**Folding electric cargo drone with four rotors**

**Who needs it and why**
- Operators who carry supplies to places without a usable road: huts, masts, work sites, islands.
- They fly, charge and repair the machines themselves, often far from a workshop.

**What it must do**
- Carry 50 kg of lashed cargo, up to 500 x 500 x 400 mm, under the body. It stands over the cargo on the ground.
- Fly for 20 minutes with full cargo and land with a fifth of the charge left.
- Weigh no more than 150 kg at take-off, cargo included.
- Work from a clear circle 4.5 m across.
- Survive repeated touchdowns at 0.5 m/s with full cargo.

**Transport and handling**
- Folded, it fits a van space of 1.5 x 1.3 m, 1.0 m high.
- Two people make it ready in 10 minutes without tools.
- No lift above 30 kg a person; batteries may travel separately.

**Safety**
- Losing one electronics supply or one radio must not end the flight.
- The pilot can stop all motors from a distance. The crew can also disarm the craft by hand.

**Equipment it must carry**
- Obstacle radar, 132 mm across and 92 mm high.
- Flat data antenna, 260 x 300 mm, facing the sky.
- Satellite receiver with compass, 38 x 38 x 14 mm, away from the power wiring.
- Landing camera, looking down.

**Environment**
- Dust, light rain, rough ground.

**Repair**
- A damaged arm, leg or propeller is changed in the field with hand tools, and the rest of the craft stays together.

**Volume**
- 100 a year.

## Design

**What 50 kg asks of four rotors**

I budget 80 kg for the craft with its batteries, so it takes off at 130 kg. Each rotor then carries 130 x 9.81 / 4 = 319 N. For gusts and control I size the drive for 540 N a rotor, 1.7 times the weight. At the brief's 150 kg that ratio is still 1.47.

Propeller size sets the flight time. A 56 inch propeller sweeps 1.59 m², and four of them need 11.5 kW of ideal power in hover. I allow 17.5 kW from the battery. With 40 inch propellers the same efficiency gives 24.5 kW, and 80% of a 9.6 kWh battery lasts only 19 minutes. Larger ones would still fit the 4.5 m circle, but they lengthen the arms, and bending grows with length. With rotors 1,142 mm from the centre, the tips pass 193 mm apart and reach 3.71 m across.

**Motors without gears**

Hover takes 4.4 kW a motor. At 1,990 rpm that is at most 21 N m, even without losses, against 25 N m rated. At 150 kg it is 4.4 x (150 / 130)^1.5 = 5.5 kW and 24 N m. A motor with a 22 mm high stator is rated for only 4.5 kW and a 9 kW peak. I use a 28 mm stator in the same housing, rated for 6 kW and an 11 kW peak, which adds 0.35 kg a motor. Torque follows thrust, so 540 N needs at most 36 N m against a 38 N m peak. That thrust draws about 9.6 kW a motor from the battery, so it is for short gusts only and has to be tested. A direct outrunner does this, with no reducer to service. At 48 rpm a volt and 66.6 V it would run free at 3,200 rpm, enough for the 2,570 rpm of peak thrust. Its two 6004 bearings carry thrust and tilt.

**Three packs instead of one**

Three 48 Ah packs hold 9.6 kWh; 80% of that lasts 26 minutes. Two would give 20.6 minutes at 117 kg, which leaves nothing for wind or ageing. One large pack would weigh 40 kg, too much for one person; each of these weighs 13.3 kg. At 66.6 V hover draws 263 A. Half the voltage would double that in every lead.

Two packs lie in a tray on the body and the third lies on top of both, under a gantry that carries the data antenna. Two straps hold all three.

**Which way the arms fold**

The arms lie 540 mm above the ground and fold 550 mm from the centre, so the rotor is 592 mm beyond the joint. Folded down, its axis would end 52 mm below the ground. Folded up, it would stand at 1,132 mm, above the van limit. Detachable arms would leave power connectors for the crew to mate each time. So the arms fold level, all the same way round, one along each side of the body. The blades fold too, since an open propeller alone is 1,422 mm long.

Folded, the craft measures about 1,155 x 1,330 mm. The mast would stand at 1,069 mm, so it folds as well, which leaves 845 mm.

**A joint that carries 320 N m and opens by hand**

Peak thrust bends the joint with 540 x 0.592 = 320 N m. A plain latch with 0.1 mm of play over the 62 mm face would let the motor rock by 1 mm. I use a union nut: an M64 x 1.5 collar screws onto the inner socket and pulls on a cone of the outer one, so the faces close without play. If the collar took all the bending at its thinnest loaded ring, 69 mm outside and 64.6 inside, it would see 45 MPa against a yield of 240; preload, the thread's notch and fatigue have still to be added. A spring leaf in one of 24 notches keeps it from unwinding. The hinge pin has to carry only the unlocked arm.

The leads cross the joint in a 28 mm bore and fold round a guide at a radius of 24 mm, three diameters of the 8 mm power leads.

**Arm roots between two decks**

The body is two 2.5 mm sheets of 6061-T6, 62 mm apart. Tied together by clamps and pillars, they are up to 500 times as stiff in bending as one 5 mm plate of the same mass. Each arm sits in two clamps 145 mm apart, which turn peak thrust into about 3.0 kN at the inner clamp and 3.5 kN at the outer.

The worst bending is at the outer clamp's edge: 540 x 0.787 = 425 N m. A 50 x 3 tube sees 87 MPa there, a 50 x 2 tube 122 MPa. The clamp's squeeze adds to this; I estimate 195 MPa in all against a yield of 240, to be tested. The stubs therefore have 3 mm walls. The outer tubes, with less moment and no such clamp at their root, have 2 mm.

**Legs that stand over the cargo**

Two bent tube frames lean out by 18 degrees. They leave 470 mm under the lashing eyes, 598 mm between the brackets lengthwise and 650 mm between the skids. The tube is 22 x 4. Four legs absorb 21 J before they yield at the brackets, which is 0.57 m/s at 130 kg. A 2 mm wall would absorb 14 J, or 0.46 m/s, and fail the target.

**Power and signals**

Two copper plates at the body's centre share out the supply; a pair of 16 mm² leads runs from them through each arm. Two regulators make separate 12 V supplies. The flight controller has an inlet on each, and each supply feeds one radio. Either supply can feed the satellite receiver, which flight out of sight depends on, and the line that enables the motors. That line passes through an arming plug. The pilot's stop switch opens it when both radios give the command, or when one gives it and the other has been silent for a second. If it always took both, one lost radio would disable the switch. Silence from both leaves the line closed, so that a lost link doesn't drop the craft.

**Making a hundred a year**

Decks, lids and other thin plates are cut from sheet. The tray is bent from 5052, which takes a 2 mm inside radius that 6061-T6 would not. Clamps are milled, all halves of a kind alike. Sockets and collars are turned, then milled. The nose and terminal covers, the mast's hinge and head, and the bumpers are printed in PA12, which needs no tooling. The four tube caps and the radar cover are moulded in ASA as plain drafted cups. Motors, controllers, blades, packs, radios and sensors are bought.

**Assembly and field repair**

The lower deck takes the power plates, electronics and lower clamp halves. The finished arms are laid in and wired, then the upper deck with its tray comes down and is bolted through. Legs, mast, radar, packs and propellers follow.

To change an arm, the crew lifts out the packs, opens the hatch, the terminal cover and the belly lid, frees the leads, takes out two dowel screws and slackens the clamps. The arm slides out whole. A leg frame hangs on two cross bolts; a propeller on four screws.

**Check against the brief**

- Cargo: met, 50 kg on four eyes rated for 140 kg each, with room for the stated box. At its full height the box can't slide in level over a skid, so the crew lifts the craft over it with the packs out.
- Flight time: to be tested. By calculation it is 26 minutes to a fifth of the charge at 130 kg, but 21 at 150 kg, which is as tight as with two packs.
- Take-off mass: to be weighed, 130 kg by budget. My tally of parts and cable comes nearer 138.4 kg, which cuts the flight to 24 minutes. Hover then draws 4.8 kW a motor, and 5.5 kW at 150 kg, both within the 6 kW steady rating, but the second by under a tenth on an estimate, so the motors' heat has to be measured. The parachute called for below must stay within the 11.6 kg that are left; at 150 kg the flight still lasts 21 minutes. The first craft must be weighed.
- Clear circle: met, 3.71 m.
- Touchdown at 0.5 m/s: to be tested at 150 kg, where the legs yield at 0.53 m/s. A landing at 1 m/s then brings 75 J and bends them. The sums take all four legs at once; a landing on one skid has to be worked out and may need a stronger tube.
- Folded size: met, 1,330 x 1,155 x 845 mm.
- Ready in 10 minutes: to be tested. No step needs a tool.
- Lifting: to be weighed. With the packs out it is 20 to 24 kg a person, and 30 kg, the limit itself, if the parachute adds the full 11.6 kg. It must then be lighter or lifted apart.
- Lost supply or radio: met in the wiring. Both supplies still share one signal board, and losing the second also takes out the radar, the data antenna and the camera. The satellite receiver runs on, so the craft still finds its way out of sight, but blind to obstacles. So the radar must get a feed from both supplies, and the board be checked for faults that stop both.
- Stopping: met by hand, and from a distance as long as one radio works. With both lost the pilot's switch no longer acts. The arming plug is close to a rotor's disc, so the switch comes first, and the crew pulls the plug only once all rotors stand. If both radios fail with the rotors turning, nothing stops them safely: an automatic landing and motor stop must be added.
- Equipment: met. The upper pack and the antenna block part of the radar's view aft, and the mast beside it blocks a narrow strip. The post must grow by about 90 mm to clear the view aft, which makes the folded craft about 920 mm high, still within the van limit. The compass is 0.5 m from the nearest power lead; its error has to be tested.
- Dust and light rain: to be tested. Bearings are sealed and controllers potted, but the body is open.
- Field repair: met for arm, leg and propeller.
- Volume: met, with processes that suit 100 a year. The radar cover's mould serves only 100 parts a year, so its cost must be weighed against printing.

With four rotors, a failed motor still ends the flight, and the need for a safe way down is missed. The body needs a ballistic parachute for the full take-off mass that stops the motors as it fires; its weight, place and lowest working height have to be worked out.

**Changes before release**

The parachute, the automatic landing and motor stop, the radar's second feed and its taller post aren't yet in the model that follows, and they hold up the release.

design.py (build123d, millimetres) builds the pieces and their assembly, and ends with product, the parts list, where each made piece names the folder of its shop programs. Its other words: bodies: what moves as one, the first standing still; joins: how the copies of a body hold; joints: a tree, each at 0 in the pose drawn; after: joints that move first; holds_by: the pair that keeps a setting, or hand, or load; stops: copies that meet at the end of a range; cables: drawn only; order: each copy with the way it comes from, and how far; show: about six seconds of the product at work; bends: pressed aside as the other moves; in_place: wound, tied or threaded where it sits; limbs: a latch, tab or flap that bends as part of its piece; carries: the load of its use; yearly: how many are made in a year; spec: the ratings, loads, sizes and flows of such a product; drives: what moves each axis; tools: tool points with their payload; balances: it walks, flies, swims or balances. Part 1 of 4:

FILE: design.py
"""Heavy-lift folding cargo quadcopter: airframe, propulsion and wiring for 50 kg of lashed cargo."""

import math
from functools import cache

from build123d import *


UP = (Align.CENTER, Align.CENTER, Align.MIN)
DOWN = (Align.CENTER, Align.CENTER, Align.MAX)
CLEAR = {3: 3.4, 4: 4.5, 5: 5.5, 6: 6.6, 8: 9, 12: 12.5}  # clearance holes
PITCH = {3: 0.5, 4: 0.7, 5: 0.8, 6: 1, 8: 1.25, 10: 1.5, 12: 1.75}
PILOT, TAPPING_CLEAR = 2.8, 3.9  # for 3.5 mm tapping screws
RIVET_HOLE = 4.1
CASE_THREAD = 12  # depth of the M4 holes in bought plastic cases
FIT_HOLE = 6.2  # for M6 bolts that also bear in shear
CLINCH_NUT = {4: (5.4, 7.9, 2), 6: (8.7, 11, 4)}  # self-clinching: shank and hole, body, height

# Layout: the nose points to -y; arms 1 and 3 carry the clockwise rotors
ARM_Z = 540
ARM_ANGLES = (-45, 225, 135, 45)
ROTOR_R = 1142
ROTOR_ANGLES = (52, 129, 30, 156)

# Decks
DECK_W, DECK_L, DECK_END, DECK_T, DECK_GAP = 586, 928, 204, 2.5, 62
FLOOR_Z = ARM_Z - DECK_GAP / 2  # top of the lower deck
BELLY_Z = FLOOR_Z - DECK_T
ROOF_Z = ARM_Z + DECK_GAP / 2  # underside of the upper deck
DECK_Z = ROOF_Z + DECK_T
HATCH_W, HATCH_L = 200, 320  # service opening under the batteries
LID_T, HATCH_LAP, HATCH_SCREW = 2, 15, (108, 100)
WINDOW_X, WINDOW_W, WINDOW_L = 168, 84, 170  # lightening windows in both decks
TAIL_WINDOW_Y, TAIL_WINDOW_W, TAIL_WINDOW_L = 258, 170, 70  # in the lower deck
SPACER_D, SPACER_THREAD, SPACER_DRILL = 10, 15, 18
NOSE_SPACER = (97, 455)
PILLAR_D, PILLAR_WALL = 16, 5  # over the leg brackets, where they pass the landing loads to both decks
PILLAR_SPIGOT_D, PILLAR_SPIGOT_L = 8.5, 2  # stands in the lower deck

# Arm tubes and their clamps
TUBE_D, TUBE_WALL = 50, 2  # drawn tube to EN 754-7
STUB_WALL = 3  # the stubs bear the root clamps' squeeze on top of the arm's greatest bending
TUBE_SEAT = 50.3  # takes the tube's tolerance and a bond line
CLAMP_SPLIT = 0.4  # each half of a clamp stops short of the tube's middle, so that its screws squeeze, at 6 N m
ROOT_CLAMP_W, ROOT_CLAMP_L, ROOT_BOLT_Y = 84, 20, 33.5
ROOT_CLAMP_RS = (200, 345)
STUB_R = 175
CAP_D, CAP_L, CAP_FLOOR, CAP_DRAFT = 56, 16, 3, 0.2
CAP_OPENING = 24  # passes the leads with their terminals and plugs on
CAP_POWER, CAP_SIGNAL = (6, -4), (0, 8)  # (y, z) of the leads
STUB_BUSH_BORE, STUB_BUSH_L, STUB_BUSH_LIP = 38, 10, 2  # no wider than the tube, so that an arm slides out of its slackened clamps

# Fold coupling, x from the joint face
FOLD_R, FOLD_ANGLE, NOSE_FOLD_ANGLE = 550, 130, 118.9
PIN_Y, PIN_D, PIN_L, PIN_SEAT, PIN_CHAMFER = 19, 8, 40, 7.98, 0.4  # the seat is a press fit for the ISO 2338 pin
KNUCKLE_R, KNUCKLE_FLAT, KNUCKLE_FILLET, KNUCKLE_ROOM = 9, 11, 5.5, 14
BUSH_D, BUSH_L, BUSH_FLANGE_D, BUSH_WALL = 10, 7.5, 15, 1  # one at each end of the lug: the unlocked arm presses them with 30 MPa
LUG_H, FORK_SPOT, FORK_DEPTH = 22, 20, 21
FORK_GAP, FORK_H = LUG_H + 2 * BUSH_WALL + 0.2, PIN_L
SOCKET_D, CABLE_BORE, CABLE_Y, CABLE_CHAMFER = 62, 28, -9, 1.5
GUIDE_R, GUIDE_W, GUIDE_SWEEP, GUIDE_WALL = 20, 19, 120, 1.5  # the 8 mm leads fold round it at a radius of 24
INNER_END, INNER_SEAT, INNER_SCREW = -101, -26, -86  # its set screws lie level, where lift doesn't stress the tube
RING_D, RING_END = 68, -72
THREAD_D, THREAD_PITCH, THREAD_FROM, THREAD_TO = 64, 1.5, -39, -28
OUTER_D, OUTER_END, OUTER_SEAT, OUTER_SCREW, SHOULDER_X = 58, 78, 16, 23, 28
COLLAR_D, COLLAR_MOUTH_D, COLLAR_BORE, COLLAR_SKIRT, COLLAR_TAIL_BORE = 72, 69, 62.1, 65, 58.5  # the tail slides over the outer socket's powder coat
COLLAR_MOUTH, COLLAR_TAIL, COLLAR_TRAVEL, RELIEF_D, RELIEF_W = -44, 35, 81, 64.6, 4  # the relief leaves 4 mm of take-up
COLLAR_KNURL, COLLAR_GROOVES = (-12, 12), (14, 21)
NOTCHES, NOTCH_W, NOTCH_DEPTH = 24, 4, 4.2  # for the catch
CATCH_T, CATCH_W, CATCH_SEAT, CATCH_ROOT, CATCH_TIP, CATCH_PRESS = 0.8, 8, 32.9, 11.5, 45.5, 3  # under the coupling, x from its screw
SET_SCREW_TOP = 30

# Clips for the folded arms
CLIP_W, CLIP_T, CLIP_BORE, CLIP_MOUTH, CLIP_LIP, CLIP_BACK, CLIP_FOOT, CLIP_SCREW_Z = 32, 0.8, 49.4, 38, (-9, 6), 27, 40, 14
NOSE_CLIP_AT, SIDE_CLIP_AT = 262, 288  # along the arm from its joint face
CLIP_POST_END, CLIP_POST_W, CLIP_POST_SCREWS = 74, 14, (55, 68)  # from the tube's axis
STAY_L, STAY_SWING, STAY_HUB_D, STAY_T, STAY_SPRING_H = 168, 72, 20, 6, 1.5
STAY_STOP_R, STAY_STOP_ANGLE, STAY_FAN_T = 17, 130, 5

# Motor housing, x outward from the rotor's axis and z from the tube's
TUBE_END = 38
MOTOR_CLAMP_W, MOTOR_CLAMP_L, MOTOR_CLAMP_H, MOTOR_BOLT_Y = 78, 28, 29, 31.5
MOTOR_CLAMP_XS = (0, -92)
PLATE_T, PLATE_D, PLATE_TAIL, PLATE_TAIL_W = 10, 90, -144, 56
PLATE_WINDOW = (-60, 26, 54)  # x, length, width
PLATE_TAIL_WINDOW, PLATE_WINDOW_R = (-112, 34, 40), 7
UNDER_T, UNDER_FROM, UNDER_TO = 3, -112, 40
PLUG_X, PLUG_Y, PLUG_Z, PLUG_L, PLUG_W, PLUG_SLEEVE = -23, 48, -9, 26, 18, 12
MOTOR_Z = MOTOR_CLAMP_H + PLATE_T
ESC_X, ESC_L, ESC_W, ESC_H, ESC_INLET_Y, ESC_INLET_Z = -111, 70, 72, 33, 46, 6
ESC_SCREWS = [(ESC_X + dx, y) for dx in (-25, 25) for y in (-16, 16)]
SIGNAL_PLUG_X, SIGNAL_PLUG_L = ESC_X - 4, 20

# Outrunner motor, z from its foot
MOTOR_D, MOTOR_H, BELL_SKIRT, BELL_WALL, BELL_VENTS = 145, 62, 9, 4, 16
MOTOR_FOOT_D, MOTOR_FOOT_H, MOTOR_SPIGOT, MOTOR_PCD, MOTOR_HUB_D = 86, 12, 47, 68, 54
BEARING_BORE, BEARING_D, BEARING_W, BEARING_ZS = 20, 42, 12, (1, 38)  # 6004
STATOR_D, STATOR_YOKE, STATOR_Z, STATOR_H, SLOTS, POLES = 130, 104, 20, 28, 36, 42
PROP_PILOT, PROP_PCD = 16, 32
SPIGOT_BORE, HUB_BORE, HUB_CHAMFER = MOTOR_SPIGOT + 0.1, PROP_PILOT + 0.05, 0.4  # slip fits on the bought motor

# Propeller hub and blades
HUB_SPACER_D, HUB_SPACER_H, HUB_PLATE_T, HUB_END_D, PIVOT_R = 46, 15, 6, 36, 50
PIVOT_D, PIVOT_L, PIVOT_THREAD, PIVOT_NECK, PIVOT_BORE = 10, 25, 13, 2.8, 10.05  # ISO 7379 shoulder screw, shorter than the hub is thick, so that its nut sets the friction
BLADE_ROOT_D, BLADE_ROOT_T, BLADE_HOLE, WASHER_D, WASHER_T, NUT_WASHER_T = 38, 12, 14.1, 34, 1.5, 1.6
BLADE_BUSH_D, BLADE_BUSH_L = 14, 11.6  # bonded in the eye, where it spreads 5 kN of pull; shorter than the root, so that the washers still grip
BLADE_Z = 1.5 * HUB_SPACER_H + HUB_PLATE_T  # above the bell
BLADE_FOLD, BLADE_STOPS, BLADE_STATIONS = 90, (111.7, 116.5), 31  # trailing and leading edge meet the hub's spacer
# A rotor lifts 325 N at 1,990 rpm and 540 N at 2,570
# Carbon laminate on a foam core, solid at the eye: it twists 0.3 degrees under that load and is free of flutter to 4,500 rpm
BLADE_ROWS = [  # radius, leading edge y and z, chord, drop to the trailing edge, thickness, camber, taper, bluntness
    (56, 17, 0, 34, 0, 11, 0, 0, 0.6),
    (76, 22, 0.5, 46, 2, 11.5, 0.5, 0.2, 0.4),
    (124, 27, 8, 82, 27, 12, 5, 0.6, 0.2),
    (200, 31, 10, 84, 28, 11, 5, 0.7, 0.2),
    (300, 31, 6, 76, 21, 9.5, 4, 0.7, 0.2),
    (420, 28, -1, 64, 14, 7.5, 3, 0.7, 0.2),
    (540, 24, -11, 52, 9, 6, 2.2, 0.7, 0.2),
    (640, 18, -21, 42, 6, 4.5, 1.6, 0.7, 0.3),
    (711, 6, -30, 26, 3, 3, 1, 0.6, 0.3),
]

# Battery tray and gantry, heights from the upper deck
SHEET_T, BEND_R = 2, 2
BEND = SHEET_T + BEND_R
TRAY_W, TRAY_L, TRAY_H = 476, 480, 66
END_FOOT_W, END_FOOT, END_TAB, SIDE_FLANGE = 276, 22, 24, 21
TRAY_SCREW_IN, END_SCREW_XS, SIDE_SCREW_YS = 13, (-110, 0, 110), (-150, 0, 150)
RIVET_IN, CORNER_RIVET_HS = 14, (20, 48)
VENT_W, VENT_H, VENT_PITCH, END_VENT_H, SIDE_VENT_H = 19, 17, 38, 38, 29
GANTRY_FOOT, GANTRY_BASE_W, GANTRY_TOP_W, GANTRY_H, GANTRY_FLANGE = 49, 368, 100, 185, 24
GANTRY_RIVET_XS, GANTRY_RIVET_H = (-168, -143, -9, 9, 143, 168), 58
GANTRY_HOLES, END_WALL_HOLE = [(72, 143), (88, 129)], (224, 56)
BRIDGE_LIP, BRIDGE_RIVET_X = 16, 30
BRIDGE_RIVET_Y = TRAY_L / 2 - SHEET_T - RIVET_IN
SIDE_X = TRAY_W / 2 - SHEET_T  # outer face of a side wall
PANEL_W, PANEL_L, PANEL_H, PANEL_SCREW = 260, 300, 46, (28, 50)
PACK_W, PACK_L, PACK_H, PACK_X, PACK_LEAD_H = 208, 452, 78, 106, 69  # 3.2 kWh in 7.3 litres; two lie in the tray and the third across them
PACK_GRIP_Y, PACK_WELL, PACK_BAR = 165, (120, 64, 32), (22, 10)  # two sunk handles
PAD_T, PAD_L, PAD_W, PAD_R, PAD_Y = 8, 180, 36, 3, 195  # solid rubber, which keeps the hard cases 4 mm over the bolt heads
END_PAD_L, END_PAD_W, END_PAD_AT, GANTRY_PAD_H = 110, 16, (75, 19), 123  # stops for the packs, under the vents and on the gantry
TRIM_L, TRIM_WALL, TRIM_DEPTH = 440, 1.5, 3.5  # on the side stops' edges
STRAP_Y, STRAP_W, STRAP_T, STRAP_RIVET_H = 100, 36, 2, 52
SOCKET_X, POWER_W, POWER_L, POWER_LEAD_Y, POWER_EAR = 266, 20, 44, 11, 8

# Legs
LEG_D, LEG_WALL, LEG_BEND_R, LEG_SPLAY, LEG_ARCH = 22, 4, 44, 18, 14
LEG_X, LEG_Y, LEG_Z = 198, 315, 498  # the tube's upper end
LEG_DROP = (LEG_Z - LEG_D / 2) / math.cos(math.radians(LEG_SPLAY))
LEG_SEAT, LEG_BOLT_AT, LEG_BORE, LEG_CHAMFER = 28, 15, 22.2, 1
BRACKET_W, BRACKET_T, BRACKET_FROM, BRACKET_BOSS, BRACKET_FILLET = 32, 14, -72, (-14, 30), 7  # x from the tube's end
BRACKET_SCREW_XS, BRACKET_THREAD, BRACKET_DRILL = (-64, 22), 16, 18
ROD_OFFSET, ROD_D, ROD_L, ROD_SEAT, ROD_SPOT, ROD_STUD = 36, 20, 280, -9.5, 16, 22
ROD_SEAM = 150
EYE = (140, 235)  # lashing eyes for the cargo, between the root clamps; no release gear is fitted

DRUM_XY, DRUM_Z, DRUM_D, DRUM_TOP_D, DRUM_H, DRUM_CONE_Z = (-38, -411), 707, 180, 164, 122, 86
DRUM_RIM_H, DRUM_WALL, DRUM_DRAFT, DRUM_SPIGOT_H, DRUM_SCREW_Z = 15, 2.5, 1, 12, 21
RADAR_SCREW_R, RADAR_Z, RADAR_LEAD_X = 45, 10, 55
PLUG_WAY = 9  # passes a JST GH plug on its lead
POST_D, POST_WALL, POST_L, POST_LEAD_H = 30, 2, 130, 86
POST_FOOT_D, POST_FOOT_H, POST_SCREW_X, POST_RING_D, POST_RING_H, POST_EAR_X = 36, 47, 26, 42, 18, -26
POST_FLANGE_W, POST_FLANGE_T = 20, 7
POST_HEAD_D, POST_HEAD_H, POST_HEAD_SCREW_R, POST_PIN_H = 44, 18, 18.5, 122

# Folding mast
MAST_XY, MAST_D, MAST_WALL, MAST_FOOT_H = (66, -384), 20, 1.5, 8
MAST_FOOT_D, MAST_SPIGOT_D, MAST_SPIGOT_L = 26, 16.9, 32
MAST_KEEL_D, MAST_KEEL_L, MAST_KEEL_THREAD, MAST_KEEL_DRILL = 16, DECK_T + DECK_GAP, 12, 15  # the foot stands on the lower deck
MAST_LEAD_Z, MAST_LEAD_SLANT, MAST_LEAD_BORE = -26, 35, 10  # where the lead turns out of the keel
MAST_HINGE_Z, MAST_PIVOT_X, MAST_SLEEVE_D, MAST_SLEEVE_L, MAST_SEAT = 800, 21, 28, 43, 8.5
MAST_LOWER_L, MAST_UPPER_L, MAST_PIN_IN, MAST_PIN_SEAT = 210, 226, 12, 13.5
MAST_EAR_R, MAST_TONGUE_T, MAST_FORK_W, MAST_WASHER_T, WAVE_WASHER_T = 6.5, 8, 18, 1, 0.5
MAST_NECK_H, MAST_NECK_BORE, MAST_CAP_W, MAST_CAP_H = 28, 22, 48, 28
MAST_SHELF_T, CAP_SCREW_X, CAP_PILOT, CAP_CLEAR = 6, 10, 1.8, 2.5  # the cap's 2.2 mm screws, at the back
LATCH_Y, LATCH_T, LATCH_W, LATCH_ROOT, LATCH_HOOK, LATCH_BARB, LATCH_LIFT = 15, 3, 8, 22, -4.2, 2.4, 5  # at the back of the hinge

# Fittings at the deck's edges
NOSE_COVER_W, NOSE_COVER_Y, NOSE_POST_X, NOSE_POST_IN, LAMP_H = 183, -461, 35, 8, 50
CHEEK_T, CHEEK_THREAD, CHEEK_DRILL, HANDLE_SCREW, GRIP_D, GRIP_AT, GRIP_THREAD, GRIP_DRILL = 8, 12, 15, (-10, 54), 18, (63, 45), 15, 18
GRIP_L = 2 * HANDLE_SCREW[1] - CHEEK_T
BUMPER_W, BUMPER_SCREW_X, BUMPER_FOOT, BUMPER_HOLE, NOSE_BUMPER_X, SIDE_BUMPER_Y = 22, -12, 6, 3, 62, 120
CAMERA_Y, CAMERA_SCREW_X, ARMING_XY, BULKHEAD_XY = -398, 26, (-125, -405), (45, -256)

# Power hub and electronics between the decks, heights from the lower deck
BUS_T, BUS_D, BUS_SQUARE, BUS_LUG, BUS_LUG_W, BUS_ZS, BUS_SCREW = 2, 124, 56, (84, 16), 18, (12, 18), 21
BUS_CAP_T, FC_W, FC_L, FC_H, FC_PAD_X = 4, 90, 62, 22, 37
FC_Z = BUS_ZS[1] + BUS_T + BUS_CAP_T + PAD_T
COVER_R, COVER_BORE, COVER_H, COVER_WALL, COVER_SCREW = 122, 58, 35, 2, (125, 22.5)
REGULATOR_Y, RADIO_Y, UNIT_SCREW_X = 178, 345, 28
BOARD_Y, BOARD_W, BOARD_L, BOARD_T, BOARD_H, BOARD_HOLE = -258, 190, 70, 1.6, 33.5, 4
BOARD_HOLES = [(x, y) for x in (-89, 89) for y in (-29, 29)] + [(-30, 0), (30, 0)]
BOARD_ROW_Y, BOARD_RISER_Y = 22, 56  # the plugs, and where their leads turn up again outside the hood
BOARD_PLUGS = {  # x, and the row: 1 at the back, -1 in front
    "controller 1": (72, 1), "controller 2": (-72, 1), "controller 3": (-48, 1), "controller 4": (48, 1), "right sensor": (60, 1), "left sensor": (-60, 1),
    "regulator A": (35, 1), "regulator B": (-35, 1), "flight controller A": (12, 1), "flight controller B": (-16, 1),
    "arming plug": (-72, -1), "radar": (-54, -1), "status lamp": (-38, -1), "rear radio": (-20, -1), "front radio": (0, -1), "camera": (20, -1), "panel": (45, -1), "receiver": (66, -1),
}
HOOD_W, HOOD_L, HOOD_H, HOOD_WALL, HOOD_SCREW_X = BOARD_W + 6, BOARD_L + 6, 39, 2, 107
BELLY_WINDOW, BELLY_LID, BELLY_SCREW_Y = (HOOD_W + 2, 102), (230, 114), 30


def polar(radius, angle):
    return radius * math.cos(math.radians(angle)), radius * math.sin(math.radians(angle))


def turned(point, angle):
    c, s = polar(1, angle)
    return point[0] * c - point[1] * s, point[0] * s + point[1] * c


def four(x, y):
    return [(x, y), (-x, y), (-x, -y), (x, -y)]


def outline(points, plane=Plane.XY):
    """A closed polygon on a plane, to extrude or revolve."""
    with BuildSketch(plane) as sketch:
        Polygon(*points, align=None)
    return sketch.sketch


def ring(bore, d, height):
    with BuildPart() as part:
        Cylinder(d / 2, height, align=UP)
        Cylinder(bore / 2, height, align=UP, mode=Mode.SUBTRACT)
    return part.part


def folded(k, x):
    """A place on the axis of folded arm k, x from its joint face; y points toward the body."""
    return Pos(0, 0, ARM_Z) * Rot(0, 0, ARM_ANGLES[k]) * Pos(FOLD_R, PIN_Y) * Rot(0, 0, FOLD_ANGLES[k]) * Pos(x, -PIN_Y)


def in_plan(place, x, y):
    return tuple((place * Pos(x, y)).position)[:2]


FOLD_ANGLES = (FOLD_ANGLE, NOSE_FOLD_ANGLE) * 2
NOSE_CLIPS = [folded(k, NOSE_CLIP_AT) for k in (1, 3)]
STAY_PIVOTS = [folded(k, SIDE_CLIP_AT) * Pos(0, STAY_L) for k in (0, 2)]
STAY_STOPS = [in_plan(pivot, *polar(STAY_STOP_R, STAY_STOP_ANGLE)) for pivot in STAY_PIVOTS]
POST_FIXINGS = [in_plan(clip, 0, y) for clip in NOSE_CLIPS for y in CLIP_POST_SCREWS]
CLIP_SCREWS = [Location((0, CLIP_BACK - CLIP_T, z), (90, 0, 0)) for z in (-CLIP_SCREW_Z, CLIP_SCREW_Z)]
ROOT_BOLTS = [turned((r, y), angle) for r in ROOT_CLAMP_RS for angle in ARM_ANGLES for y in (-ROOT_BOLT_Y, ROOT_BOLT_Y)]
SPACERS = four(*NOSE_SPACER) + [in_plan(pivot, 0, 0) for pivot in STAY_PIVOTS]
PILLARS = [place for x in BRACKET_SCREW_XS for place in four(LEG_X + x, LEG_Y)]
CROSS_SCREWS, CROWN_SCREWS = ([polar(r, angle) for angle in ARM_ANGLES] for r in ROOT_CLAMP_RS)
HANDLE_SCREWS = four(DECK_W / 2 + HANDLE_SCREW[0], HANDLE_SCREW[1])
BUMPERS = [(-NOSE_BUMPER_X, -DECK_L / 2, -90), (DECK_W / 2, SIDE_BUMPER_Y, 0), (NOSE_BUMPER_X, DECK_L / 2, 90), (-DECK_W / 2, -SIDE_BUMPER_Y, 180)]
BUMPER_SCREWS = [(x + polar(BUMPER_SCREW_X, a)[0], y + polar(BUMPER_SCREW_X, a)[1]) for x, y, a in BUMPERS]
NOSE_SCREWS = [(x, NOSE_COVER_Y + NOSE_POST_IN) for x in (-NOSE_POST_X, NOSE_POST_X)]
UNIT_SCREWS = four(UNIT_SCREW_X, REGULATOR_Y) + four(UNIT_SCREW_X, RADIO_Y)
CAMERA_SCREWS = [(x, CAMERA_Y) for x in (-CAMERA_SCREW_X, CAMERA_SCREW_X)]
HOOD_SCREWS = [(x, BOARD_Y) for x in (-HOOD_SCREW_X, HOOD_SCREW_X)]
BELLY_SCREWS = [(x, BOARD_Y + y) for x, y in four(HOOD_SCREW_X, BELLY_SCREW_Y)]
COVER_SCREWS = four(*polar(*COVER_SCREW))
TRAY_SCREWS = [(x, s * (TRAY_L / 2 - TRAY_SCREW_IN)) for s in (-1, 1) for x in END_SCREW_XS] + [(s * (SIDE_X - TRAY_SCREW_IN), y) for s in (-1, 1) for y in SIDE_SCREW_YS]
POST_SCREWS = [(DRUM_XY[0] + x, DRUM_XY[1]) for x in (-POST_SCREW_X, POST_SCREW_X)]
POWER_SOCKETS = [(SOCKET_X, 2), (-SOCKET_X, 1)]  # x, and the packs that it takes
POWER_SCREWS = [(x, s * (ways * POWER_L / 2 + POWER_EAR)) for x, ways in POWER_SOCKETS for s in (-1, 1)]
MOTOR_SCREWS = [polar(MOTOR_PCD / 2, 45 + 90 * k) for k in range(4)]
PROP_SCREWS = [polar(PROP_PCD / 2, 45 + 90 * k) for k in range(4)]
HOUSING_SCREWS = [(x, y) for x in MOTOR_CLAMP_XS for y in (-MOTOR_BOLT_Y, MOTOR_BOLT_Y)]
DRUM_SCREWS = [Plane((*polar(DRUM_D / 2 - 0.05, 45 + 90 * k), DRUM_SCREW_Z), z_dir=(*polar(1, 45 + 90 * k), 0)) for k in range(4)]
RADAR_SCREWS = [polar(RADAR_SCREW_R, 60 + 120 * k) for k in range(3)]
POST_HEAD_SCREWS = [polar(POST_HEAD_SCREW_R, 120 * k) for k in range(3)]
BUS_LUGS = [turned((BUS_LUG[0], -BUS_LUG[1]), 45 * k) for k in range(8)]
BUS_LEADS = (11, 8, 4, 8) * 2  # the diameter of the lead at each lug
# In a leg bracket: z runs down the leg and x inboard, from the tube's upper end
LEG_PLANE = Plane((0, 0, LEG_Z - BELLY_Z), x_dir=(polar(-1, LEG_SPLAY)[0], 0, polar(-1, LEG_SPLAY)[1]), z_dir=(polar(1, LEG_SPLAY)[1], 0, -polar(1, LEG_SPLAY)[0]))
ROD_HOLE_X = LEG_X + round(LEG_PLANE.from_local_coords((ROD_OFFSET, 0, ROD_SEAT - 12)).X)


# ---------------------------------------------------------------- body

def deck_sketch(holes):
    """The outline of both decks, with the holes that they share and those given as [(diameter, places)]."""
    shoulder = DECK_L / 2 - (DECK_W - DECK_END) / 2
    half = [(DECK_END / 2, -DECK_L / 2), (DECK_W / 2, -shoulder), (DECK_W / 2, shoulder), (DECK_END / 2, DECK_L / 2)]
    shared = [(FIT_HOLE, ROOT_BOLTS), (CLEAR[5], SPACERS + CROSS_SCREWS + CROWN_SCREWS), (CLEAR[4], HANDLE_SCREWS), (TAPPING_CLEAR, POST_FIXINGS)]
    with BuildSketch() as deck:
        Polygon(*half, *[(-x, -y) for x, y in half], align=None)
        fillet(deck.vertices(), 8)
        with Locations((-WINDOW_X, 0), (WINDOW_X, 0)):
            RectangleRounded(WINDOW_W, WINDOW_L, 25, mode=Mode.SUBTRACT)
        for d, places in shared + holes:
            with Locations(*places):
                Circle(d / 2, mode=Mode.SUBTRACT)
    return deck.sketch


def make_lower_deck():
    holes = [
        (CLEAR[4], four(BUS_SCREW, BUS_SCREW) + UNIT_SCREWS + CAMERA_SCREWS + BUMPER_SCREWS + STAY_STOPS),
        (CLINCH_NUT[4][0], BELLY_SCREWS),
        (TAPPING_CLEAR, NOSE_SCREWS + HOOD_SCREWS + COVER_SCREWS),
        (PILLAR_SPIGOT_D + 0.3, PILLARS),
        (CLEAR[8], four(*EYE) + [(0, CAMERA_Y)]),
        (FIT_HOLE, [MAST_XY]),
        (CLEAR[12], [ARMING_XY]),
        (14, four(ROD_HOLE_X, LEG_Y)),
    ]
    with BuildPart() as deck:
        extrude(deck_sketch(holes), DECK_T)
        with BuildSketch():
            with Locations((0, TAIL_WINDOW_Y)):
                RectangleRounded(TAIL_WINDOW_W, TAIL_WINDOW_L, 25)
            with Locations((0, BOARD_Y)):
                RectangleRounded(*BELLY_WINDOW, 10)
        extrude(amount=DECK_T, mode=Mode.SUBTRACT)
    return deck.part


def make_upper_deck():
    holes = [
        (CLEAR[4], TRAY_SCREWS + POST_SCREWS + POWER_SCREWS),
        (CLINCH_NUT[4][0], four(*HATCH_SCREW)),
        (CLEAR[5], PILLARS),
        (CLEAR[12], [BULKHEAD_XY, DRUM_XY]),
        (MAST_KEEL_D + 0.2, [MAST_XY]),
    ]
    with BuildPart() as deck:
        extrude(deck_sketch(holes), DECK_T)
        with BuildSketch():
            RectangleRounded(HATCH_W, HATCH_L, 25)
            for x, ways in POWER_SOCKETS:
                with Locations((x, 0)):
                    RectangleRounded(POWER_W + 0.6, ways * POWER_L + 0.6, 3)
        extrude(amount=DECK_T, mode=Mode.SUBTRACT)
    return deck.part


def lid(width, length, corner, holes):
    with BuildPart() as part:
        with BuildSketch():
            RectangleRounded(width, length, corner)
            for d, places in holes:
                with Locations(*places):
                    Circle(d / 2, mode=Mode.SUBTRACT)
        extrude(amount=LID_T)
    return part.part


def make_hatch_lid():
    return lid(HATCH_W + 2 * HATCH_LAP, HATCH_L + HATCH_LAP, 32, [(CLEAR[4], four(*HATCH_SCREW))])


def make_belly_lid():
    """Under the signal board's plugs. It clears the hood's screws and has two drains."""
    return lid(*BELLY_LID, 8, [(CLEAR[4], four(HOOD_SCREW_X, BELLY_SCREW_Y)), (8, [(-HOOD_SCREW_X, 0), (HOOD_SCREW_X, 0)]), (3, [(0, -45), (0, 45)])])


def tapped_bar(d, length, screw, depth, drill_depth):
    """A round bar that is tapped at both ends."""
    with BuildPart() as bar:
        Cylinder(d / 2, length, align=UP)
        with Locations((0, 0, 0), (0, 0, length)):
            Cylinder(screw / 2, 2 * depth, mode=Mode.SUBTRACT)
            Cylinder((screw - PITCH[screw]) / 2, 2 * drill_depth, mode=Mode.SUBTRACT)
    return bar.part


def make_deck_spacer():
    return tapped_bar(SPACER_D, DECK_GAP, 5, SPACER_THREAD, SPACER_DRILL)


PILLAR_SPIGOT = [(-PILLAR_SPIGOT_L, PILLAR_SPIGOT_D / 2 - 0.4), (0.4 - PILLAR_SPIGOT_L, PILLAR_SPIGOT_D / 2), (0, PILLAR_SPIGOT_D / 2)]  # (z, radius)


def make_leg_pillar():
    r, bore = PILLAR_D / 2, PILLAR_D / 2 - PILLAR_WALL
    with BuildPart() as pillar:
        revolve(outline([*[(x, z) for z, x in PILLAR_SPIGOT], (r, 0), (r, DECK_GAP), (bore, DECK_GAP), (bore, -PILLAR_SPIGOT_L)], Plane.XZ), Axis.Z)
    return pillar.part


def clamp_half(width, length, height, bolt_y, bolt_hole, crown_thread):
    """Half of a tube clamp, the tube along x. Every crown is tapped: a screw there holds each root clamp to its deck, and dowels the tube in the inner ones and under the motor."""
    with BuildPart() as clamp:
        with BuildSketch(Plane.YZ) as face:
            with Locations((0, CLAMP_SPLIT)):
                Rectangle(width, height - CLAMP_SPLIT, align=(Align.CENTER, Align.MIN))
            fillet(face.vertices(), 2)
            Circle(TUBE_D / 2, mode=Mode.SUBTRACT)
        extrude(amount=length / 2, both=True)
        with Locations((0, -bolt_y), (0, bolt_y)):
            Cylinder(bolt_hole / 2, height, align=UP, mode=Mode.SUBTRACT)
        Cylinder(crown_thread / 2, height, align=UP, mode=Mode.SUBTRACT)
    return clamp.part


def make_root_clamp():
    return clamp_half(ROOT_CLAMP_W, ROOT_CLAMP_L, DECK_GAP / 2, ROOT_BOLT_Y, FIT_HOLE, 5)


def make_nose_cover():
    with BuildPart() as cover:
        Box(NOSE_COVER_W, 3, DECK_GAP, align=(Align.CENTER, Align.MIN, Align.MIN))
        with Locations((-NOSE_POST_X, NOSE_POST_IN), (NOSE_POST_X, NOSE_POST_IN)):
            Box(10, 12, DECK_GAP, align=UP)
            Cylinder(PILOT / 2, 14, align=UP, mode=Mode.SUBTRACT)
        with BuildSketch(Plane.XZ):
            with Locations((0, LAMP_H)):
                RectangleRounded(30.4, 12.4, 3.2)
        extrude(amount=-3, mode=Mode.SUBTRACT)
    return cover.part


def make_handle_cheek():
    """One side of a carrying handle: x outward from the deck's edge, y up from the lower deck."""
    with BuildPart() as cheek:
        with BuildSketch() as horn:
            Polygon((-20, 0), (14, 0), (80, 44), (78, 62), (54, 55), (6, DECK_GAP), (-20, DECK_GAP), align=None)
            fillet(horn.vertices().filter_by(lambda v: v.X > 10), 6)
            with Locations(GRIP_AT):
                Circle(CLEAR[6] / 2, mode=Mode.SUBTRACT)
        extrude(amount=CHEEK_T)
        with Locations(*[Location((HANDLE_SCREW[0], y, CHEEK_T / 2), (90, 0, 0)) for y in (0, DECK_GAP)]):
            Cylinder(4 / 2, 2 * CHEEK_THREAD, mode=Mode.SUBTRACT)
            Cylinder((4 - PITCH[4]) / 2, 2 * CHEEK_DRILL, mode=Mode.SUBTRACT)
    return cheek.part


def make_handle_grip():
    return tapped_bar(GRIP_D, GRIP_L, 6, GRIP_THREAD, GRIP_DRILL)


def make_bumper():
    """A bow over both decks' edges; x outward from the edge. The arms that fold across nose and tail land on two of them."""
    top, foot = DECK_GAP + DECK_T, -DECK_T - BUMPER_FOOT
    with BuildPart() as bumper:
        with BuildSketch(Plane.XZ):
            with BuildLine():
                Polyline((0, top - 5), (0, top), (4, top))
                ThreePointArc((4, top), (19, DECK_GAP / 2), (16, foot))
                Polyline((16, foot), (-20, foot), (-20, -DECK_T), (11, -DECK_T))
                ThreePointArc((11, -DECK_T), (13, DECK_GAP / 2), (2, top - 5))
                Line((2, top - 5), (0, top - 5))
            make_face()
        extrude(amount=BUMPER_W / 2, both=True)
        with Locations((BUMPER_SCREW_X, 0, foot)):
            Cylinder(CLEAR[4] / 2, BUMPER_FOOT, align=UP, mode=Mode.SUBTRACT)
        with Locations(Location((16, 0, DECK_GAP / 2), (0, 90, 0))):
            Cylinder(BUMPER_HOLE / 2, 12, mode=Mode.SUBTRACT)
    return bumper.part


def clip_pilots():
    """The holes for a clip's two screws, in the clip's coordinates."""
    with BuildPart() as pilots:
        with Locations(*CLIP_SCREWS):
            Cylinder(PILOT / 2, 14, align=DOWN)
    return pilots.part


def make_clip_post():
    """Carries a clip between the decks at nose and tail; y from the folded tube's axis."""
    half = [(CLIP_BACK, CLIP_FOOT / 2), (CLIP_BACK + 16, DECK_GAP / 2), (CLIP_POST_END, DECK_GAP / 2)]
    with BuildPart() as post:
        extrude(outline([*half, *[(y, -z) for y, z in reversed(half)]], Plane.YZ), CLIP_POST_W / 2, both=True)
        with BuildSketch(Plane.YZ), Locations((CLIP_POST_END - 17, 0)):
            RectangleRounded(22, 26, 5)
        extrude(amount=CLIP_POST_W, both=True, mode=Mode.SUBTRACT)
        with Locations(*[(0, y, side * DECK_GAP / 2) for y in CLIP_POST_SCREWS for side in (1, -1)]):
            Cylinder(PILOT / 2, 2 * 13, mode=Mode.SUBTRACT)
        add(clip_pilots(), mode=Mode.SUBTRACT)
    return post.part


def make_clip_stay():
    """Swings out on a deck spacer to bring a clip to a folded side arm, and lies along the deck's edge in flight. It points to -y from its pivot."""
    low, high, end, tall = -DECK_GAP / 2, DECK_GAP / 2 - STAY_SPRING_H, CLIP_BACK - STAY_L, CLIP_FOOT / 2
    with BuildPart() as stay:
        extrude(outline([(0, low + 6), (0, high - 6), (end + 20, 9), (end + 20, -9)], Plane.YZ), STAY_T / 2, both=True)
        extrude(outline([(end, -tall), (end + 15, -tall), (end + 28, -9), (end + 28, 9), (end + 15, tall), (end, tall)], Plane.YZ), CLIP_POST_W / 2, both=True)
        with BuildSketch(Plane.XY.offset(low)):
            with BuildLine() as track:
                CenterArc((0, 0), STAY_STOP_R, STAY_STOP_ANGLE, STAY_SWING)
            SlotArc(track.wire(), 16)
            SlotArc(track.wire(), CAP_HEAD[4][0] + 0.4, mode=Mode.SUBTRACT)
        extrude(amount=STAY_FAN_T)
        with Locations((0, 0, low)):
            Cylinder(STAY_HUB_D / 2, high - low, align=UP)
        Cylinder(SPACER_D / 2 + 0.2, DECK_GAP, mode=Mode.SUBTRACT)
        add(Pos(0, -STAY_L) * clip_pilots(), mode=Mode.SUBTRACT)
    return stay.part


# ---------------------------------------------------------------- tray and gantry: webs on the xy plane, flanges toward +z

def flange(edge, toward, width, height):
    """A right-angled flange with its bend. edge: the middle of its outer face at z = 0; toward: the way it faces."""
    out = Vector(*toward, 0)
    with BuildPart() as leg:
        with BuildSketch(Plane((*edge, 0), x_dir=out, z_dir=out.cross(Vector(0, 0, 1)))):
            with BuildLine():
                RadiusArc((-BEND, 0), (0, BEND), -BEND)
                Polyline((0, BEND), (0, height), (-SHEET_T, height), (-SHEET_T, BEND))
                RadiusArc((-SHEET_T, BEND), (-BEND, SHEET_T), BEND_R)
                Line((-BEND, SHEET_T), (-BEND, 0))
            make_face()
        extrude(amount=width / 2, both=True)
    return leg.part


END_WALL_FLANGES = [((0, 0), (0, -1), END_FOOT_W, END_FOOT)] + [((s * TRAY_W / 2, (TRAY_H + 5) / 2), (s, 0), TRAY_H - 5, END_TAB) for s in (-1, 1)]
SIDE_WALL_L = TRAY_L - 2 * BEND - 1
SIDE_WALL_FLANGES = [((0, 0), (0, -1), SIDE_WALL_L, SIDE_FLANGE), ((0, TRAY_H), (0, 1), SIDE_WALL_L, SIDE_FLANGE)]
GANTRY_FLANGES = [((0, GANTRY_H), (0, 1), GANTRY_TOP_W, GANTRY_FLANGE)]
BRIDGE_FLANGES = [((s * GANTRY_TOP_W / 2, 0), (s, 0), TRAY_L - 2 * GANTRY_FLANGE - 12, BRIDGE_LIP) for s in (-1, 1)]


def make_end_wall():
    half = [(END_FOOT_W / 2, BEND), (END_FOOT_W / 2, 5), (150, 5), (196, 47), (220, 47), (220, 5), (TRAY_W / 2 - BEND, 5), (TRAY_W / 2 - BEND, TRAY_H)]
    with BuildPart() as wall:
        with BuildSketch() as web:
            Polygon(*half, *[(-x, y) for x, y in reversed(half)], align=None)
            fillet(web.vertices().filter_by(lambda v: 40 < v.Y < 50), 4)
            with Locations((0, END_VENT_H)), GridLocations(VENT_PITCH, 1, 7, 1):
                RectangleRounded(VENT_W, VENT_H, 4, mode=Mode.SUBTRACT)
            with Locations(*[(x, GANTRY_RIVET_H) for x in GANTRY_RIVET_XS], *four(*END_WALL_HOLE)[:2]):
                Circle(RIVET_HOLE / 2, mode=Mode.SUBTRACT)
        extrude(amount=SHEET_T)
        with BuildSketch() as end_vents:
            low, high = END_VENT_H - VENT_H / 2, END_VENT_H + VENT_H / 2
            for s in (-1, 1):
                Polygon((s * 141, low), (s * 153, low), (s * 170, high), (s * 141, high), align=None)
            fillet(end_vents.vertices(), 4)
        extrude(amount=SHEET_T, mode=Mode.SUBTRACT)
        add([flange(*f) for f in END_WALL_FLANGES])
        with Locations(*[Location((x, 0, TRAY_SCREW_IN), (90, 0, 0)) for x in END_SCREW_XS]):
            Cylinder(CLEAR[4] / 2, 2 * BEND, mode=Mode.SUBTRACT)
        with Locations(*[Location((s * TRAY_W / 2, h, RIVET_IN), (0, 90, 0)) for s in (-1, 1) for h in CORNER_RIVET_HS]):
            Cylinder(RIVET_HOLE / 2, 2 * BEND, mode=Mode.SUBTRACT)
    return wall.part


def make_side_wall():
    """A channel whose upper flange is the battery's side stop; its large holes let a driver reach the screws."""
    with BuildPart() as wall:
        with BuildSketch():
            with Locations((0, TRAY_H / 2)):
                Rectangle(SIDE_WALL_L, TRAY_H - 2 * BEND)
            with Locations((0, SIDE_VENT_H)), GridLocations(VENT_PITCH, 1, 11, 1):
                RectangleRounded(VENT_W, VENT_H, 4, mode=Mode.SUBTRACT)
            corners = [(s * (TRAY_L / 2 - RIVET_IN), h) for s in (-1, 1) for h in CORNER_RIVET_HS]
            with Locations(*corners, (-STRAP_Y, STRAP_RIVET_H), (STRAP_Y, STRAP_RIVET_H)):
                Circle(RIVET_HOLE / 2, mode=Mode.SUBTRACT)
        extrude(amount=SHEET_T)
        add([flange(*f) for f in SIDE_WALL_FLANGES])
        for height, d in ((0, CLEAR[4]), (TRAY_H, 8.5)):
            with Locations(*[Location((x, height, TRAY_SCREW_IN), (90, 0, 0)) for x in SIDE_SCREW_YS]):
                Cylinder(d / 2, 2 * BEND, mode=Mode.SUBTRACT)
    return wall.part


def make_gantry_frame():
    half = [(GANTRY_BASE_W / 2, GANTRY_FOOT), (GANTRY_BASE_W / 2, TRAY_H), (GANTRY_TOP_W / 2, GANTRY_H - BEND - 2), (GANTRY_TOP_W / 2, GANTRY_H - BEND)]
    with BuildPart() as frame:
        with BuildSketch():
            Polygon(*half, *[(-x, y) for x, y in reversed(half)], align=None)
            with Locations(*[(x, GANTRY_RIVET_H) for x in GANTRY_RIVET_XS], *[(s * x, h) for s in (-1, 1) for x, h in GANTRY_HOLES]):
                Circle(RIVET_HOLE / 2, mode=Mode.SUBTRACT)
        extrude(amount=SHEET_T)
        with BuildSketch() as windows:
            for s in (-1, 1):
                Polygon((s * 36, 76), (s * 130, 76), (s * 36, 155), align=None)
            fillet(windows.vertices(), 5)
        extrude(amount=SHEET_T, mode=Mode.SUBTRACT)
        add([flange(*f) for f in GANTRY_FLANGES])
        with Locations(*[Location((s * BRIDGE_RIVET_X, GANTRY_H, RIVET_IN), (90, 0, 0)) for s in (-1, 1)]):
            Cylinder(RIVET_HOLE / 2, 2 * BEND, mode=Mode.SUBTRACT)
    return frame.part


def make_bridge():  # carries the panel between the gantry frames
    with BuildPart() as bridge:
        with BuildSketch():
            RectangleRounded(GANTRY_TOP_W - 2 * BEND - 2, TRAY_L - 2 * BEND, 4)
            Rectangle(GANTRY_TOP_W - 2 * BEND, BRIDGE_FLANGES[0][2])
            with Locations((0, -135), (0, 135)):
                SlotOverall(120, 48, rotation=90, mode=Mode.SUBTRACT)
            for d, places in ((RIVET_HOLE, four(BRIDGE_RIVET_X, BRIDGE_RIVET_Y)), (CLEAR[4], four(*PANEL_SCREW))):
                with Locations(*places):
                    Circle(d / 2, mode=Mode.SUBTRACT)
        extrude(amount=SHEET_T)
        add([flange(*f) for f in BRIDGE_FLANGES])
    return bridge.part


def soft_pad(length, width):
    with BuildPart() as pad:
        with BuildSketch():
            RectangleRounded(length, width, PAD_R)
        extrude(amount=PAD_T)
    return pad.part


def make_battery_pad():
    return soft_pad(PAD_L, PAD_W)


def make_end_pad():
    return soft_pad(END_PAD_L, END_PAD_W)


def make_controller_pad():
    return soft_pad(14, FC_L - 6)


# ---------------------------------------------------------------- arms

STUB_L = FOLD_R + INNER_SEAT - STUB_R
ARM_TUBE_R = FOLD_R + OUTER_SEAT
ARM_TUBE_L = ROTOR_R + TUBE_END - ARM_TUBE_R
# Holes through one wall of a tube along x: (x, diameter, direction of that wall)
STUB_HOLES = [(ROOT_CLAMP_RS[0] - STUB_R, 5.1, (0, 0, s)) for s in (-1, 1)] + [(FOLD_R + INNER_SCREW - STUB_R, 5.1, (0, s, 0)) for s in (-1, 1)]
ARM_TUBE_HOLES = [(OUTER_SCREW - OUTER_SEAT, 5.1, (0, 0, s)) for s in (-1, 1)] + [(ROTOR_R - ARM_TUBE_R, 4.1, (0, 0, -1))]
POST_HOLES = [(POST_LEAD_H, PLUG_WAY, (0, 0, -1)), (POST_PIN_H, PILOT, (0, 0, 1))]
MAST_LOWER_HOLES = [(MAST_LOWER_L - MAST_PIN_IN, PILOT, (0, 0, 1))]
MAST_UPPER_HOLES = [(x, PILOT, (0, 0, 1)) for x in (MAST_PIN_IN, MAST_UPPER_L - MAST_PIN_IN)]


def drilled_tube(d, wall, length, holes):
    with BuildPart() as tube:
        with BuildSketch(Plane.YZ):
            Circle(d / 2)
            Circle(d / 2 - wall, mode=Mode.SUBTRACT)
        extrude(amount=length)
        for x, hole, way in holes:
            with Locations(Plane((x, 0, 0), z_dir=way)):
                Cylinder(hole / 2, d, align=UP, mode=Mode.SUBTRACT)
    return tube.part


def make_arm_stub():
    return drilled_tube(TUBE_D, STUB_WALL, STUB_L, STUB_HOLES)


def make_arm_tube():
    return drilled_tube(TUBE_D, TUBE_WALL, ARM_TUBE_L, ARM_TUBE_HOLES)


def make_tube_cap():
    """Covers an arm's tip at x = 0 and keeps its three leads off the tube's edge."""
    with BuildPart() as cap:
        r, bore, skirt = CAP_D / 2, TUBE_SEAT / 2, CAP_FLOOR - CAP_L
        revolve(outline([(CAP_FLOOR, 0), (CAP_FLOOR, r - 2), (CAP_FLOOR - 2, r - CAP_DRAFT), (skirt, r), (skirt, bore + 0.6), (skirt + 0.5, bore + CAP_DRAFT), (0, bore), (0, 0)]), Axis.X)
        with BuildSketch(Plane.YZ):
            Circle(CAP_OPENING / 2)
        extrude(amount=CAP_FLOOR, mode=Mode.SUBTRACT)
    return cap.part


def hinge_waste(hand):
    """What is cut from a socket's end, seen along the pin, to leave the joint face, the knuckle and the mitre. hand: 1 if the socket lies toward -x."""
    mitre = 90 + FOLD_ANGLE / 2
    run = math.sqrt((KNUCKLE_R + KNUCKLE_FILLET) ** 2 - KNUCKLE_FILLET**2)
    root = mitre - math.degrees(math.atan2(KNUCKLE_FILLET, run))
    at = lambda radius, angle: (hand * polar(radius, angle)[0], PIN_Y + polar(radius, angle)[1])
    flat = at(KNUCKLE_R, -math.degrees(math.asin((PIN_Y - KNUCKLE_FLAT) / KNUCKLE_R)))
    with BuildSketch() as waste:
        with BuildLine():
            ThreePointArc(flat, at(KNUCKLE_R, 45), at(KNUCKLE_R, root))
            RadiusArc(at(KNUCKLE_R, root), at(run, mitre), hand * KNUCKLE_FILLET)
            Polyline(at(run, mitre), at(40, mitre), (hand * 20, 40), (hand * 20, -40), (0, -40), (0, KNUCKLE_FLAT), flat)
        make_face()
    return waste.sketch


INNER_OUTSIDE = [  # (x, radius), from the tube's end
    (INNER_END, SOCKET_D / 2), (INNER_END + 4, RING_D / 2), (RING_END - 4, RING_D / 2), (RING_END, SOCKET_D / 2),
    (THREAD_FROM - 1, SOCKET_D / 2), (THREAD_FROM, THREAD_D / 2), (THREAD_TO - 1.5, THREAD_D / 2), (THREAD_TO, SOCKET_D / 2), (KNUCKLE_R + 0.5, SOCKET_D / 2),
]
SHOULDER_END = SHOULDER_X + (SOCKET_D - OUTER_D) / 2
OUTER_OUTSIDE = [  # a lead-in for the collar, and the 45 degree shoulder that it pulls on
    (OUTER_END, OUTER_D / 2 - 2.5), (OUTER_END - 5, OUTER_D / 2), (SHOULDER_END, OUTER_D / 2), (SHOULDER_X, SOCKET_D / 2), (-KNUCKLE_R - 0.5, SOCKET_D / 2),
]
COLLAR_OUTSIDE = [
    (COLLAR_MOUTH, COLLAR_MOUTH_D / 2), (COLLAR_KNURL[0] - 10, COLLAR_MOUTH_D / 2), (COLLAR_KNURL[0], COLLAR_D / 2),
    *[(x + dx, COLLAR_D / 2 - dip) for x in COLLAR_GROOVES for dx, dip in ((-2, 0), (0, 1), (2, 0))],
    (SHOULDER_X, COLLAR_D / 2), (SHOULDER_X + 2, COLLAR_D / 2 - 1), (COLLAR_TAIL - 3, COLLAR_D / 2 - 1), (COLLAR_TAIL, COLLAR_D / 2 - 3.5),
]
COLLAR_SEAT = [  # from its bore to its tail
    (SHOULDER_X - (COLLAR_BORE - SOCKET_D) / 2, COLLAR_BORE / 2), (SHOULDER_X + (SOCKET_D - COLLAR_TAIL_BORE) / 2, COLLAR_TAIL_BORE / 2), (COLLAR_TAIL, COLLAR_TAIL_BORE / 2),
]


def socket_inside(end, seat):
    """A socket's seat for its tube as (x, radius), from the mouth."""
    return [(end, TUBE_SEAT / 2 + 0.5), (end + math.copysign(0.5, seat - end), TUBE_SEAT / 2), (seat, TUBE_SEAT / 2)]


def socket_blank(outside, seat, hand):
    """What both sockets share: the turned body, the hinge's outline and the cable bore, which lies away from the pin."""
    with BuildPart() as socket:
        revolve(outline([*outside, (outside[-1][0], 0), (seat, 0), *socket_inside(outside[0][0], seat)[::-1]]), Axis.X)
        extrude(hinge_waste(hand), RING_D, both=True, mode=Mode.SUBTRACT)
        with Locations(Location((0, CABLE_Y, 0), (0, 90, 0))):
            Cylinder(CABLE_BORE / 2, 2 * abs(seat) + 2, mode=Mode.SUBTRACT)
    return socket.part


def pin_faces(height):
    return [Plane((0, PIN_Y, s * height / 2), z_dir=(0, 0, s)) for s in (-1, 1)]

def make_inner_socket():
    with BuildPart() as socket:
        add(socket_blank(INNER_OUTSIDE, INNER_SEAT, 1))
        with Locations(Location((0, CABLE_Y, 0), (0, 90, 0))):
            Cone(CABLE_BORE / 2, CABLE_BORE / 2 + CABLE_CHAMFER, CABLE_CHAMFER, align=DOWN, mode=Mode.SUBTRACT)
        with Locations((-FORK_DEPTH, CABLE_Y, 0)):
            Box(RING_D, RING_D, FORK_GAP, align=(Align.MIN, Align.MIN, Align.CENTER), mode=Mode.SUBTRACT)
        with Locations(*pin_faces(FORK_H)):
            Cylinder(FORK_SPOT / 2, RING_D, align=UP, mode=Mode.SUBTRACT)
            Cone(PIN_SEAT / 2 - 1, PIN_SEAT / 2 + PIN_CHAMFER, 1 + PIN_CHAMFER, align=DOWN, mode=Mode.SUBTRACT)
        with Locations((0, PIN_Y)):
            Cylinder(PIN_SEAT / 2, RING_D, mode=Mode.SUBTRACT)
        with Locations((INNER_SCREW, 0, 0)):
            Cylinder(5 / 2, RING_D + 2, rotation=(90, 0, 0), mode=Mode.SUBTRACT)
            Cylinder(4 / 2, RING_D, align=DOWN, mode=Mode.SUBTRACT)
        with Locations((INNER_SCREW, 0, -CATCH_SEAT)):
            Box(2 * (INNER_SCREW - INNER_END), CATCH_W, 2, align=DOWN, mode=Mode.SUBTRACT)
    return socket.part


def make_outer_socket():
    with BuildPart() as socket:
        add(socket_blank(OUTER_OUTSIDE, OUTER_SEAT, -1))
        with Locations(*pin_faces(LUG_H)):
            Cylinder(KNUCKLE_ROOM, RING_D, align=UP, mode=Mode.SUBTRACT)
            Cone(BUSH_D / 2 - 1, BUSH_D / 2 + BUSH_WALL, 1 + BUSH_WALL, align=DOWN, mode=Mode.SUBTRACT)
        with Locations((0, PIN_Y)):
            Cylinder(BUSH_D / 2, RING_D, mode=Mode.SUBTRACT)  # H7 seat for the flanged bushes
        with Locations((OUTER_SCREW, 0)):
            Cylinder(5 / 2, RING_D, mode=Mode.SUBTRACT)
    return socket.part


def make_collar():
    """A union nut: it screws onto the inner socket and pulls on the outer one's cone, which draws the joint faces together and centres both ends. Its thread is hard anodised and greased."""
    thread = [(THREAD_FROM - 0.5, COLLAR_SKIRT / 2), (THREAD_FROM, THREAD_D / 2), (THREAD_TO, THREAD_D / 2)]
    relief = [(THREAD_TO, RELIEF_D / 2), (THREAD_TO + RELIEF_W, RELIEF_D / 2), (THREAD_TO + RELIEF_W, COLLAR_BORE / 2)]
    with BuildPart() as collar:
        revolve(outline(COLLAR_OUTSIDE + [(COLLAR_MOUTH, COLLAR_SKIRT / 2), *thread, *relief, *COLLAR_SEAT][::-1]), Axis.X)
        with BuildSketch(Plane.YZ.offset(COLLAR_MOUTH)), PolarLocations(COLLAR_SKIRT / 2, NOTCHES):
            Rectangle(6, NOTCH_W)
        extrude(amount=NOTCH_DEPTH, mode=Mode.SUBTRACT)
    return collar.part


def make_collar_catch():
    """A leaf whose tip stands in one of the collar's notches until a thumb presses it under them."""
    w, tip = CATCH_W / 2 - 0.1, NOTCH_W / 2 - 0.3
    half = [(-10, w), (CATCH_TIP - 10, w), (CATCH_TIP - 6, tip), (CATCH_TIP, tip)]
    with BuildPart() as catch:
        with BuildSketch() as leaf:
            Polygon(*[(x, -y) for x, y in half], *reversed(half), align=None)
            fillet(leaf.vertices(), 0.8)
            Circle(4.2 / 2, mode=Mode.SUBTRACT)
        extrude(amount=CATCH_T)
    return catch.part


def make_cable_guide():
    """Lines the outer socket's bore, where the leads slide, and swings out of the fork as a drum that they fold over."""
    r = CABLE_BORE / 2 - 0.1
    with BuildPart() as guide:
        with BuildSketch(Plane.YZ):
            with Locations((CABLE_Y, 0)):
                Circle(r)
        extrude(amount=OUTER_SEAT)
        with BuildSketch(Plane.YZ) as passage:
            with Locations((CABLE_Y, 0)):
                Circle(r - GUIDE_WALL)
            split(bisect_by=Plane.YZ.offset(PIN_Y - GUIDE_R), keep=Keep.BOTTOM)
        extrude(amount=OUTER_SEAT, mode=Mode.SUBTRACT)
        fillet(guide.faces().sort_by(Axis.X)[-1].inner_wires()[0].edges(), 1)
        drum = outline([(PIN_Y - GUIDE_R, -GUIDE_W / 2), (PIN_Y - KNUCKLE_R - 0.4, -GUIDE_W / 2), (PIN_Y - KNUCKLE_R - 0.4, GUIDE_W / 2), (PIN_Y - GUIDE_R, GUIDE_W / 2)], Plane.YZ)
        revolve(drum, Axis((0, PIN_Y, 0), (0, 0, -1)), GUIDE_SWEEP)
    return guide.part


def make_motor_clamp():
    return clamp_half(MOTOR_CLAMP_W, MOTOR_CLAMP_L, MOTOR_CLAMP_H, MOTOR_BOLT_Y, CLEAR[6], 4)


def make_motor_plate():
    shoulder = MOTOR_CLAMP_XS[1] - MOTOR_CLAMP_L / 2
    half = [(0, MOTOR_CLAMP_W / 2), (shoulder, MOTOR_CLAMP_W / 2), (PLATE_TAIL, PLATE_TAIL_W / 2)]
    with BuildPart() as plate:
        with BuildSketch() as plan:
            Circle(PLATE_D / 2)
            Polygon(*half, *[(x, -y) for x, y in reversed(half)], align=None)
            fillet(plan.vertices().filter_by(lambda v: v.X < -10 and abs(v.Y) > 1), 8)
            for x, length, width in (PLATE_WINDOW, PLATE_TAIL_WINDOW):
                with Locations((x, 0)):
                    RectangleRounded(length, width, PLATE_WINDOW_R, mode=Mode.SUBTRACT)
            Circle(SPIGOT_BORE / 2, mode=Mode.SUBTRACT)
            with Locations(*HOUSING_SCREWS):
                Circle(6 / 2, mode=Mode.SUBTRACT)
        extrude(amount=PLATE_T)
        for d, places in ((6, MOTOR_SCREWS), (4, ESC_SCREWS)):  # ISO 10642 heads, flush with the underside
            with Locations(*[Plane((x, y, 0), z_dir=(0, 0, -1)) for x, y in places]):
                CounterSinkHole(CLEAR[d] / 2, 2.24 * d / 2, counter_sink_angle=90)
    return plate.part


def make_under_plate():
    with BuildPart() as plate:
        with BuildSketch() as plan:
            with Locations(((UNDER_FROM + UNDER_TO) / 2, 0)):
                Rectangle(UNDER_TO - UNDER_FROM, MOTOR_CLAMP_W)
            with Locations((PLUG_X, 0)):
                Rectangle(PLUG_L + 4, 2 * PLUG_Y + PLUG_W)
            chamfer(plan.vertices().filter_by(lambda v: v.X > UNDER_TO - 1), 16)
            fillet(plan.vertices(), 3)
            with Locations((sum(MOTOR_CLAMP_XS) / 2, 0)):
                RectangleRounded(44, 44, 8, mode=Mode.SUBTRACT)
            for d, places in ((CLEAR[6], HOUSING_SCREWS), (CLEAR[4], [(0, 0), (PLUG_X, -PLUG_Y), (PLUG_X, PLUG_Y)])):
                with Locations(*places):
                    Circle(d / 2, mode=Mode.SUBTRACT)
        extrude(amount=UNDER_T)
    return plate.part


# ---------------------------------------------------------------- propellers

def make_hub_spacer():
    with BuildPart() as spacer:
        Cylinder(HUB_SPACER_D / 2, HUB_SPACER_H, align=UP)
        Cylinder(HUB_BORE / 2, HUB_SPACER_H, align=UP, mode=Mode.SUBTRACT)
        chamfer(spacer.edges().filter_by(GeomType.CIRCLE), HUB_CHAMFER)
        with Locations(*PROP_SCREWS):
            Cylinder(CLEAR[5] / 2, HUB_SPACER_H, align=UP, mode=Mode.SUBTRACT)
    return spacer.part


HUB_PLATE_HOLES = [(HUB_BORE, [(0, 0)]), (PIVOT_BORE, [(-PIVOT_R, 0), (PIVOT_R, 0)]), (CLEAR[5], PROP_SCREWS)]


def make_hub_plate():
    lean = math.degrees(math.acos((HUB_SPACER_D - HUB_END_D) / 2 / PIVOT_R))
    (x0, y0), (x1, y1) = polar(HUB_SPACER_D / 2, lean), polar(HUB_END_D / 2, lean)
    x1 += PIVOT_R
    with BuildPart() as plate:
        with BuildSketch():
            with BuildLine():
                for s in (-1, 1):
                    ThreePointArc((-x0, s * y0), (0, s * HUB_SPACER_D / 2), (x0, s * y0))
                    ThreePointArc((s * x1, y1), (s * (PIVOT_R + HUB_END_D / 2), 0), (s * x1, -y1))
                    Line((s * x0, y0), (s * x1, y1))
                    Line((s * x0, -y0), (s * x1, -y1))
            make_face()
            for d, places in HUB_PLATE_HOLES:
                with Locations(*places):
                    Circle(d / 2, mode=Mode.SUBTRACT)
        extrude(amount=HUB_PLATE_T)
    return plate.part


def make_blade_washer():
    with BuildPart() as washer:
        Cylinder(WASHER_D / 2, WASHER_T, align=UP)
        Cylinder(PIVOT_D / 2 + 0.2, WASHER_T, align=UP, mode=Mode.SUBTRACT)
    return washer.part


def make_blade_bush():
    return ring(PIVOT_BORE, BLADE_BUSH_D, BLADE_BUSH_L)
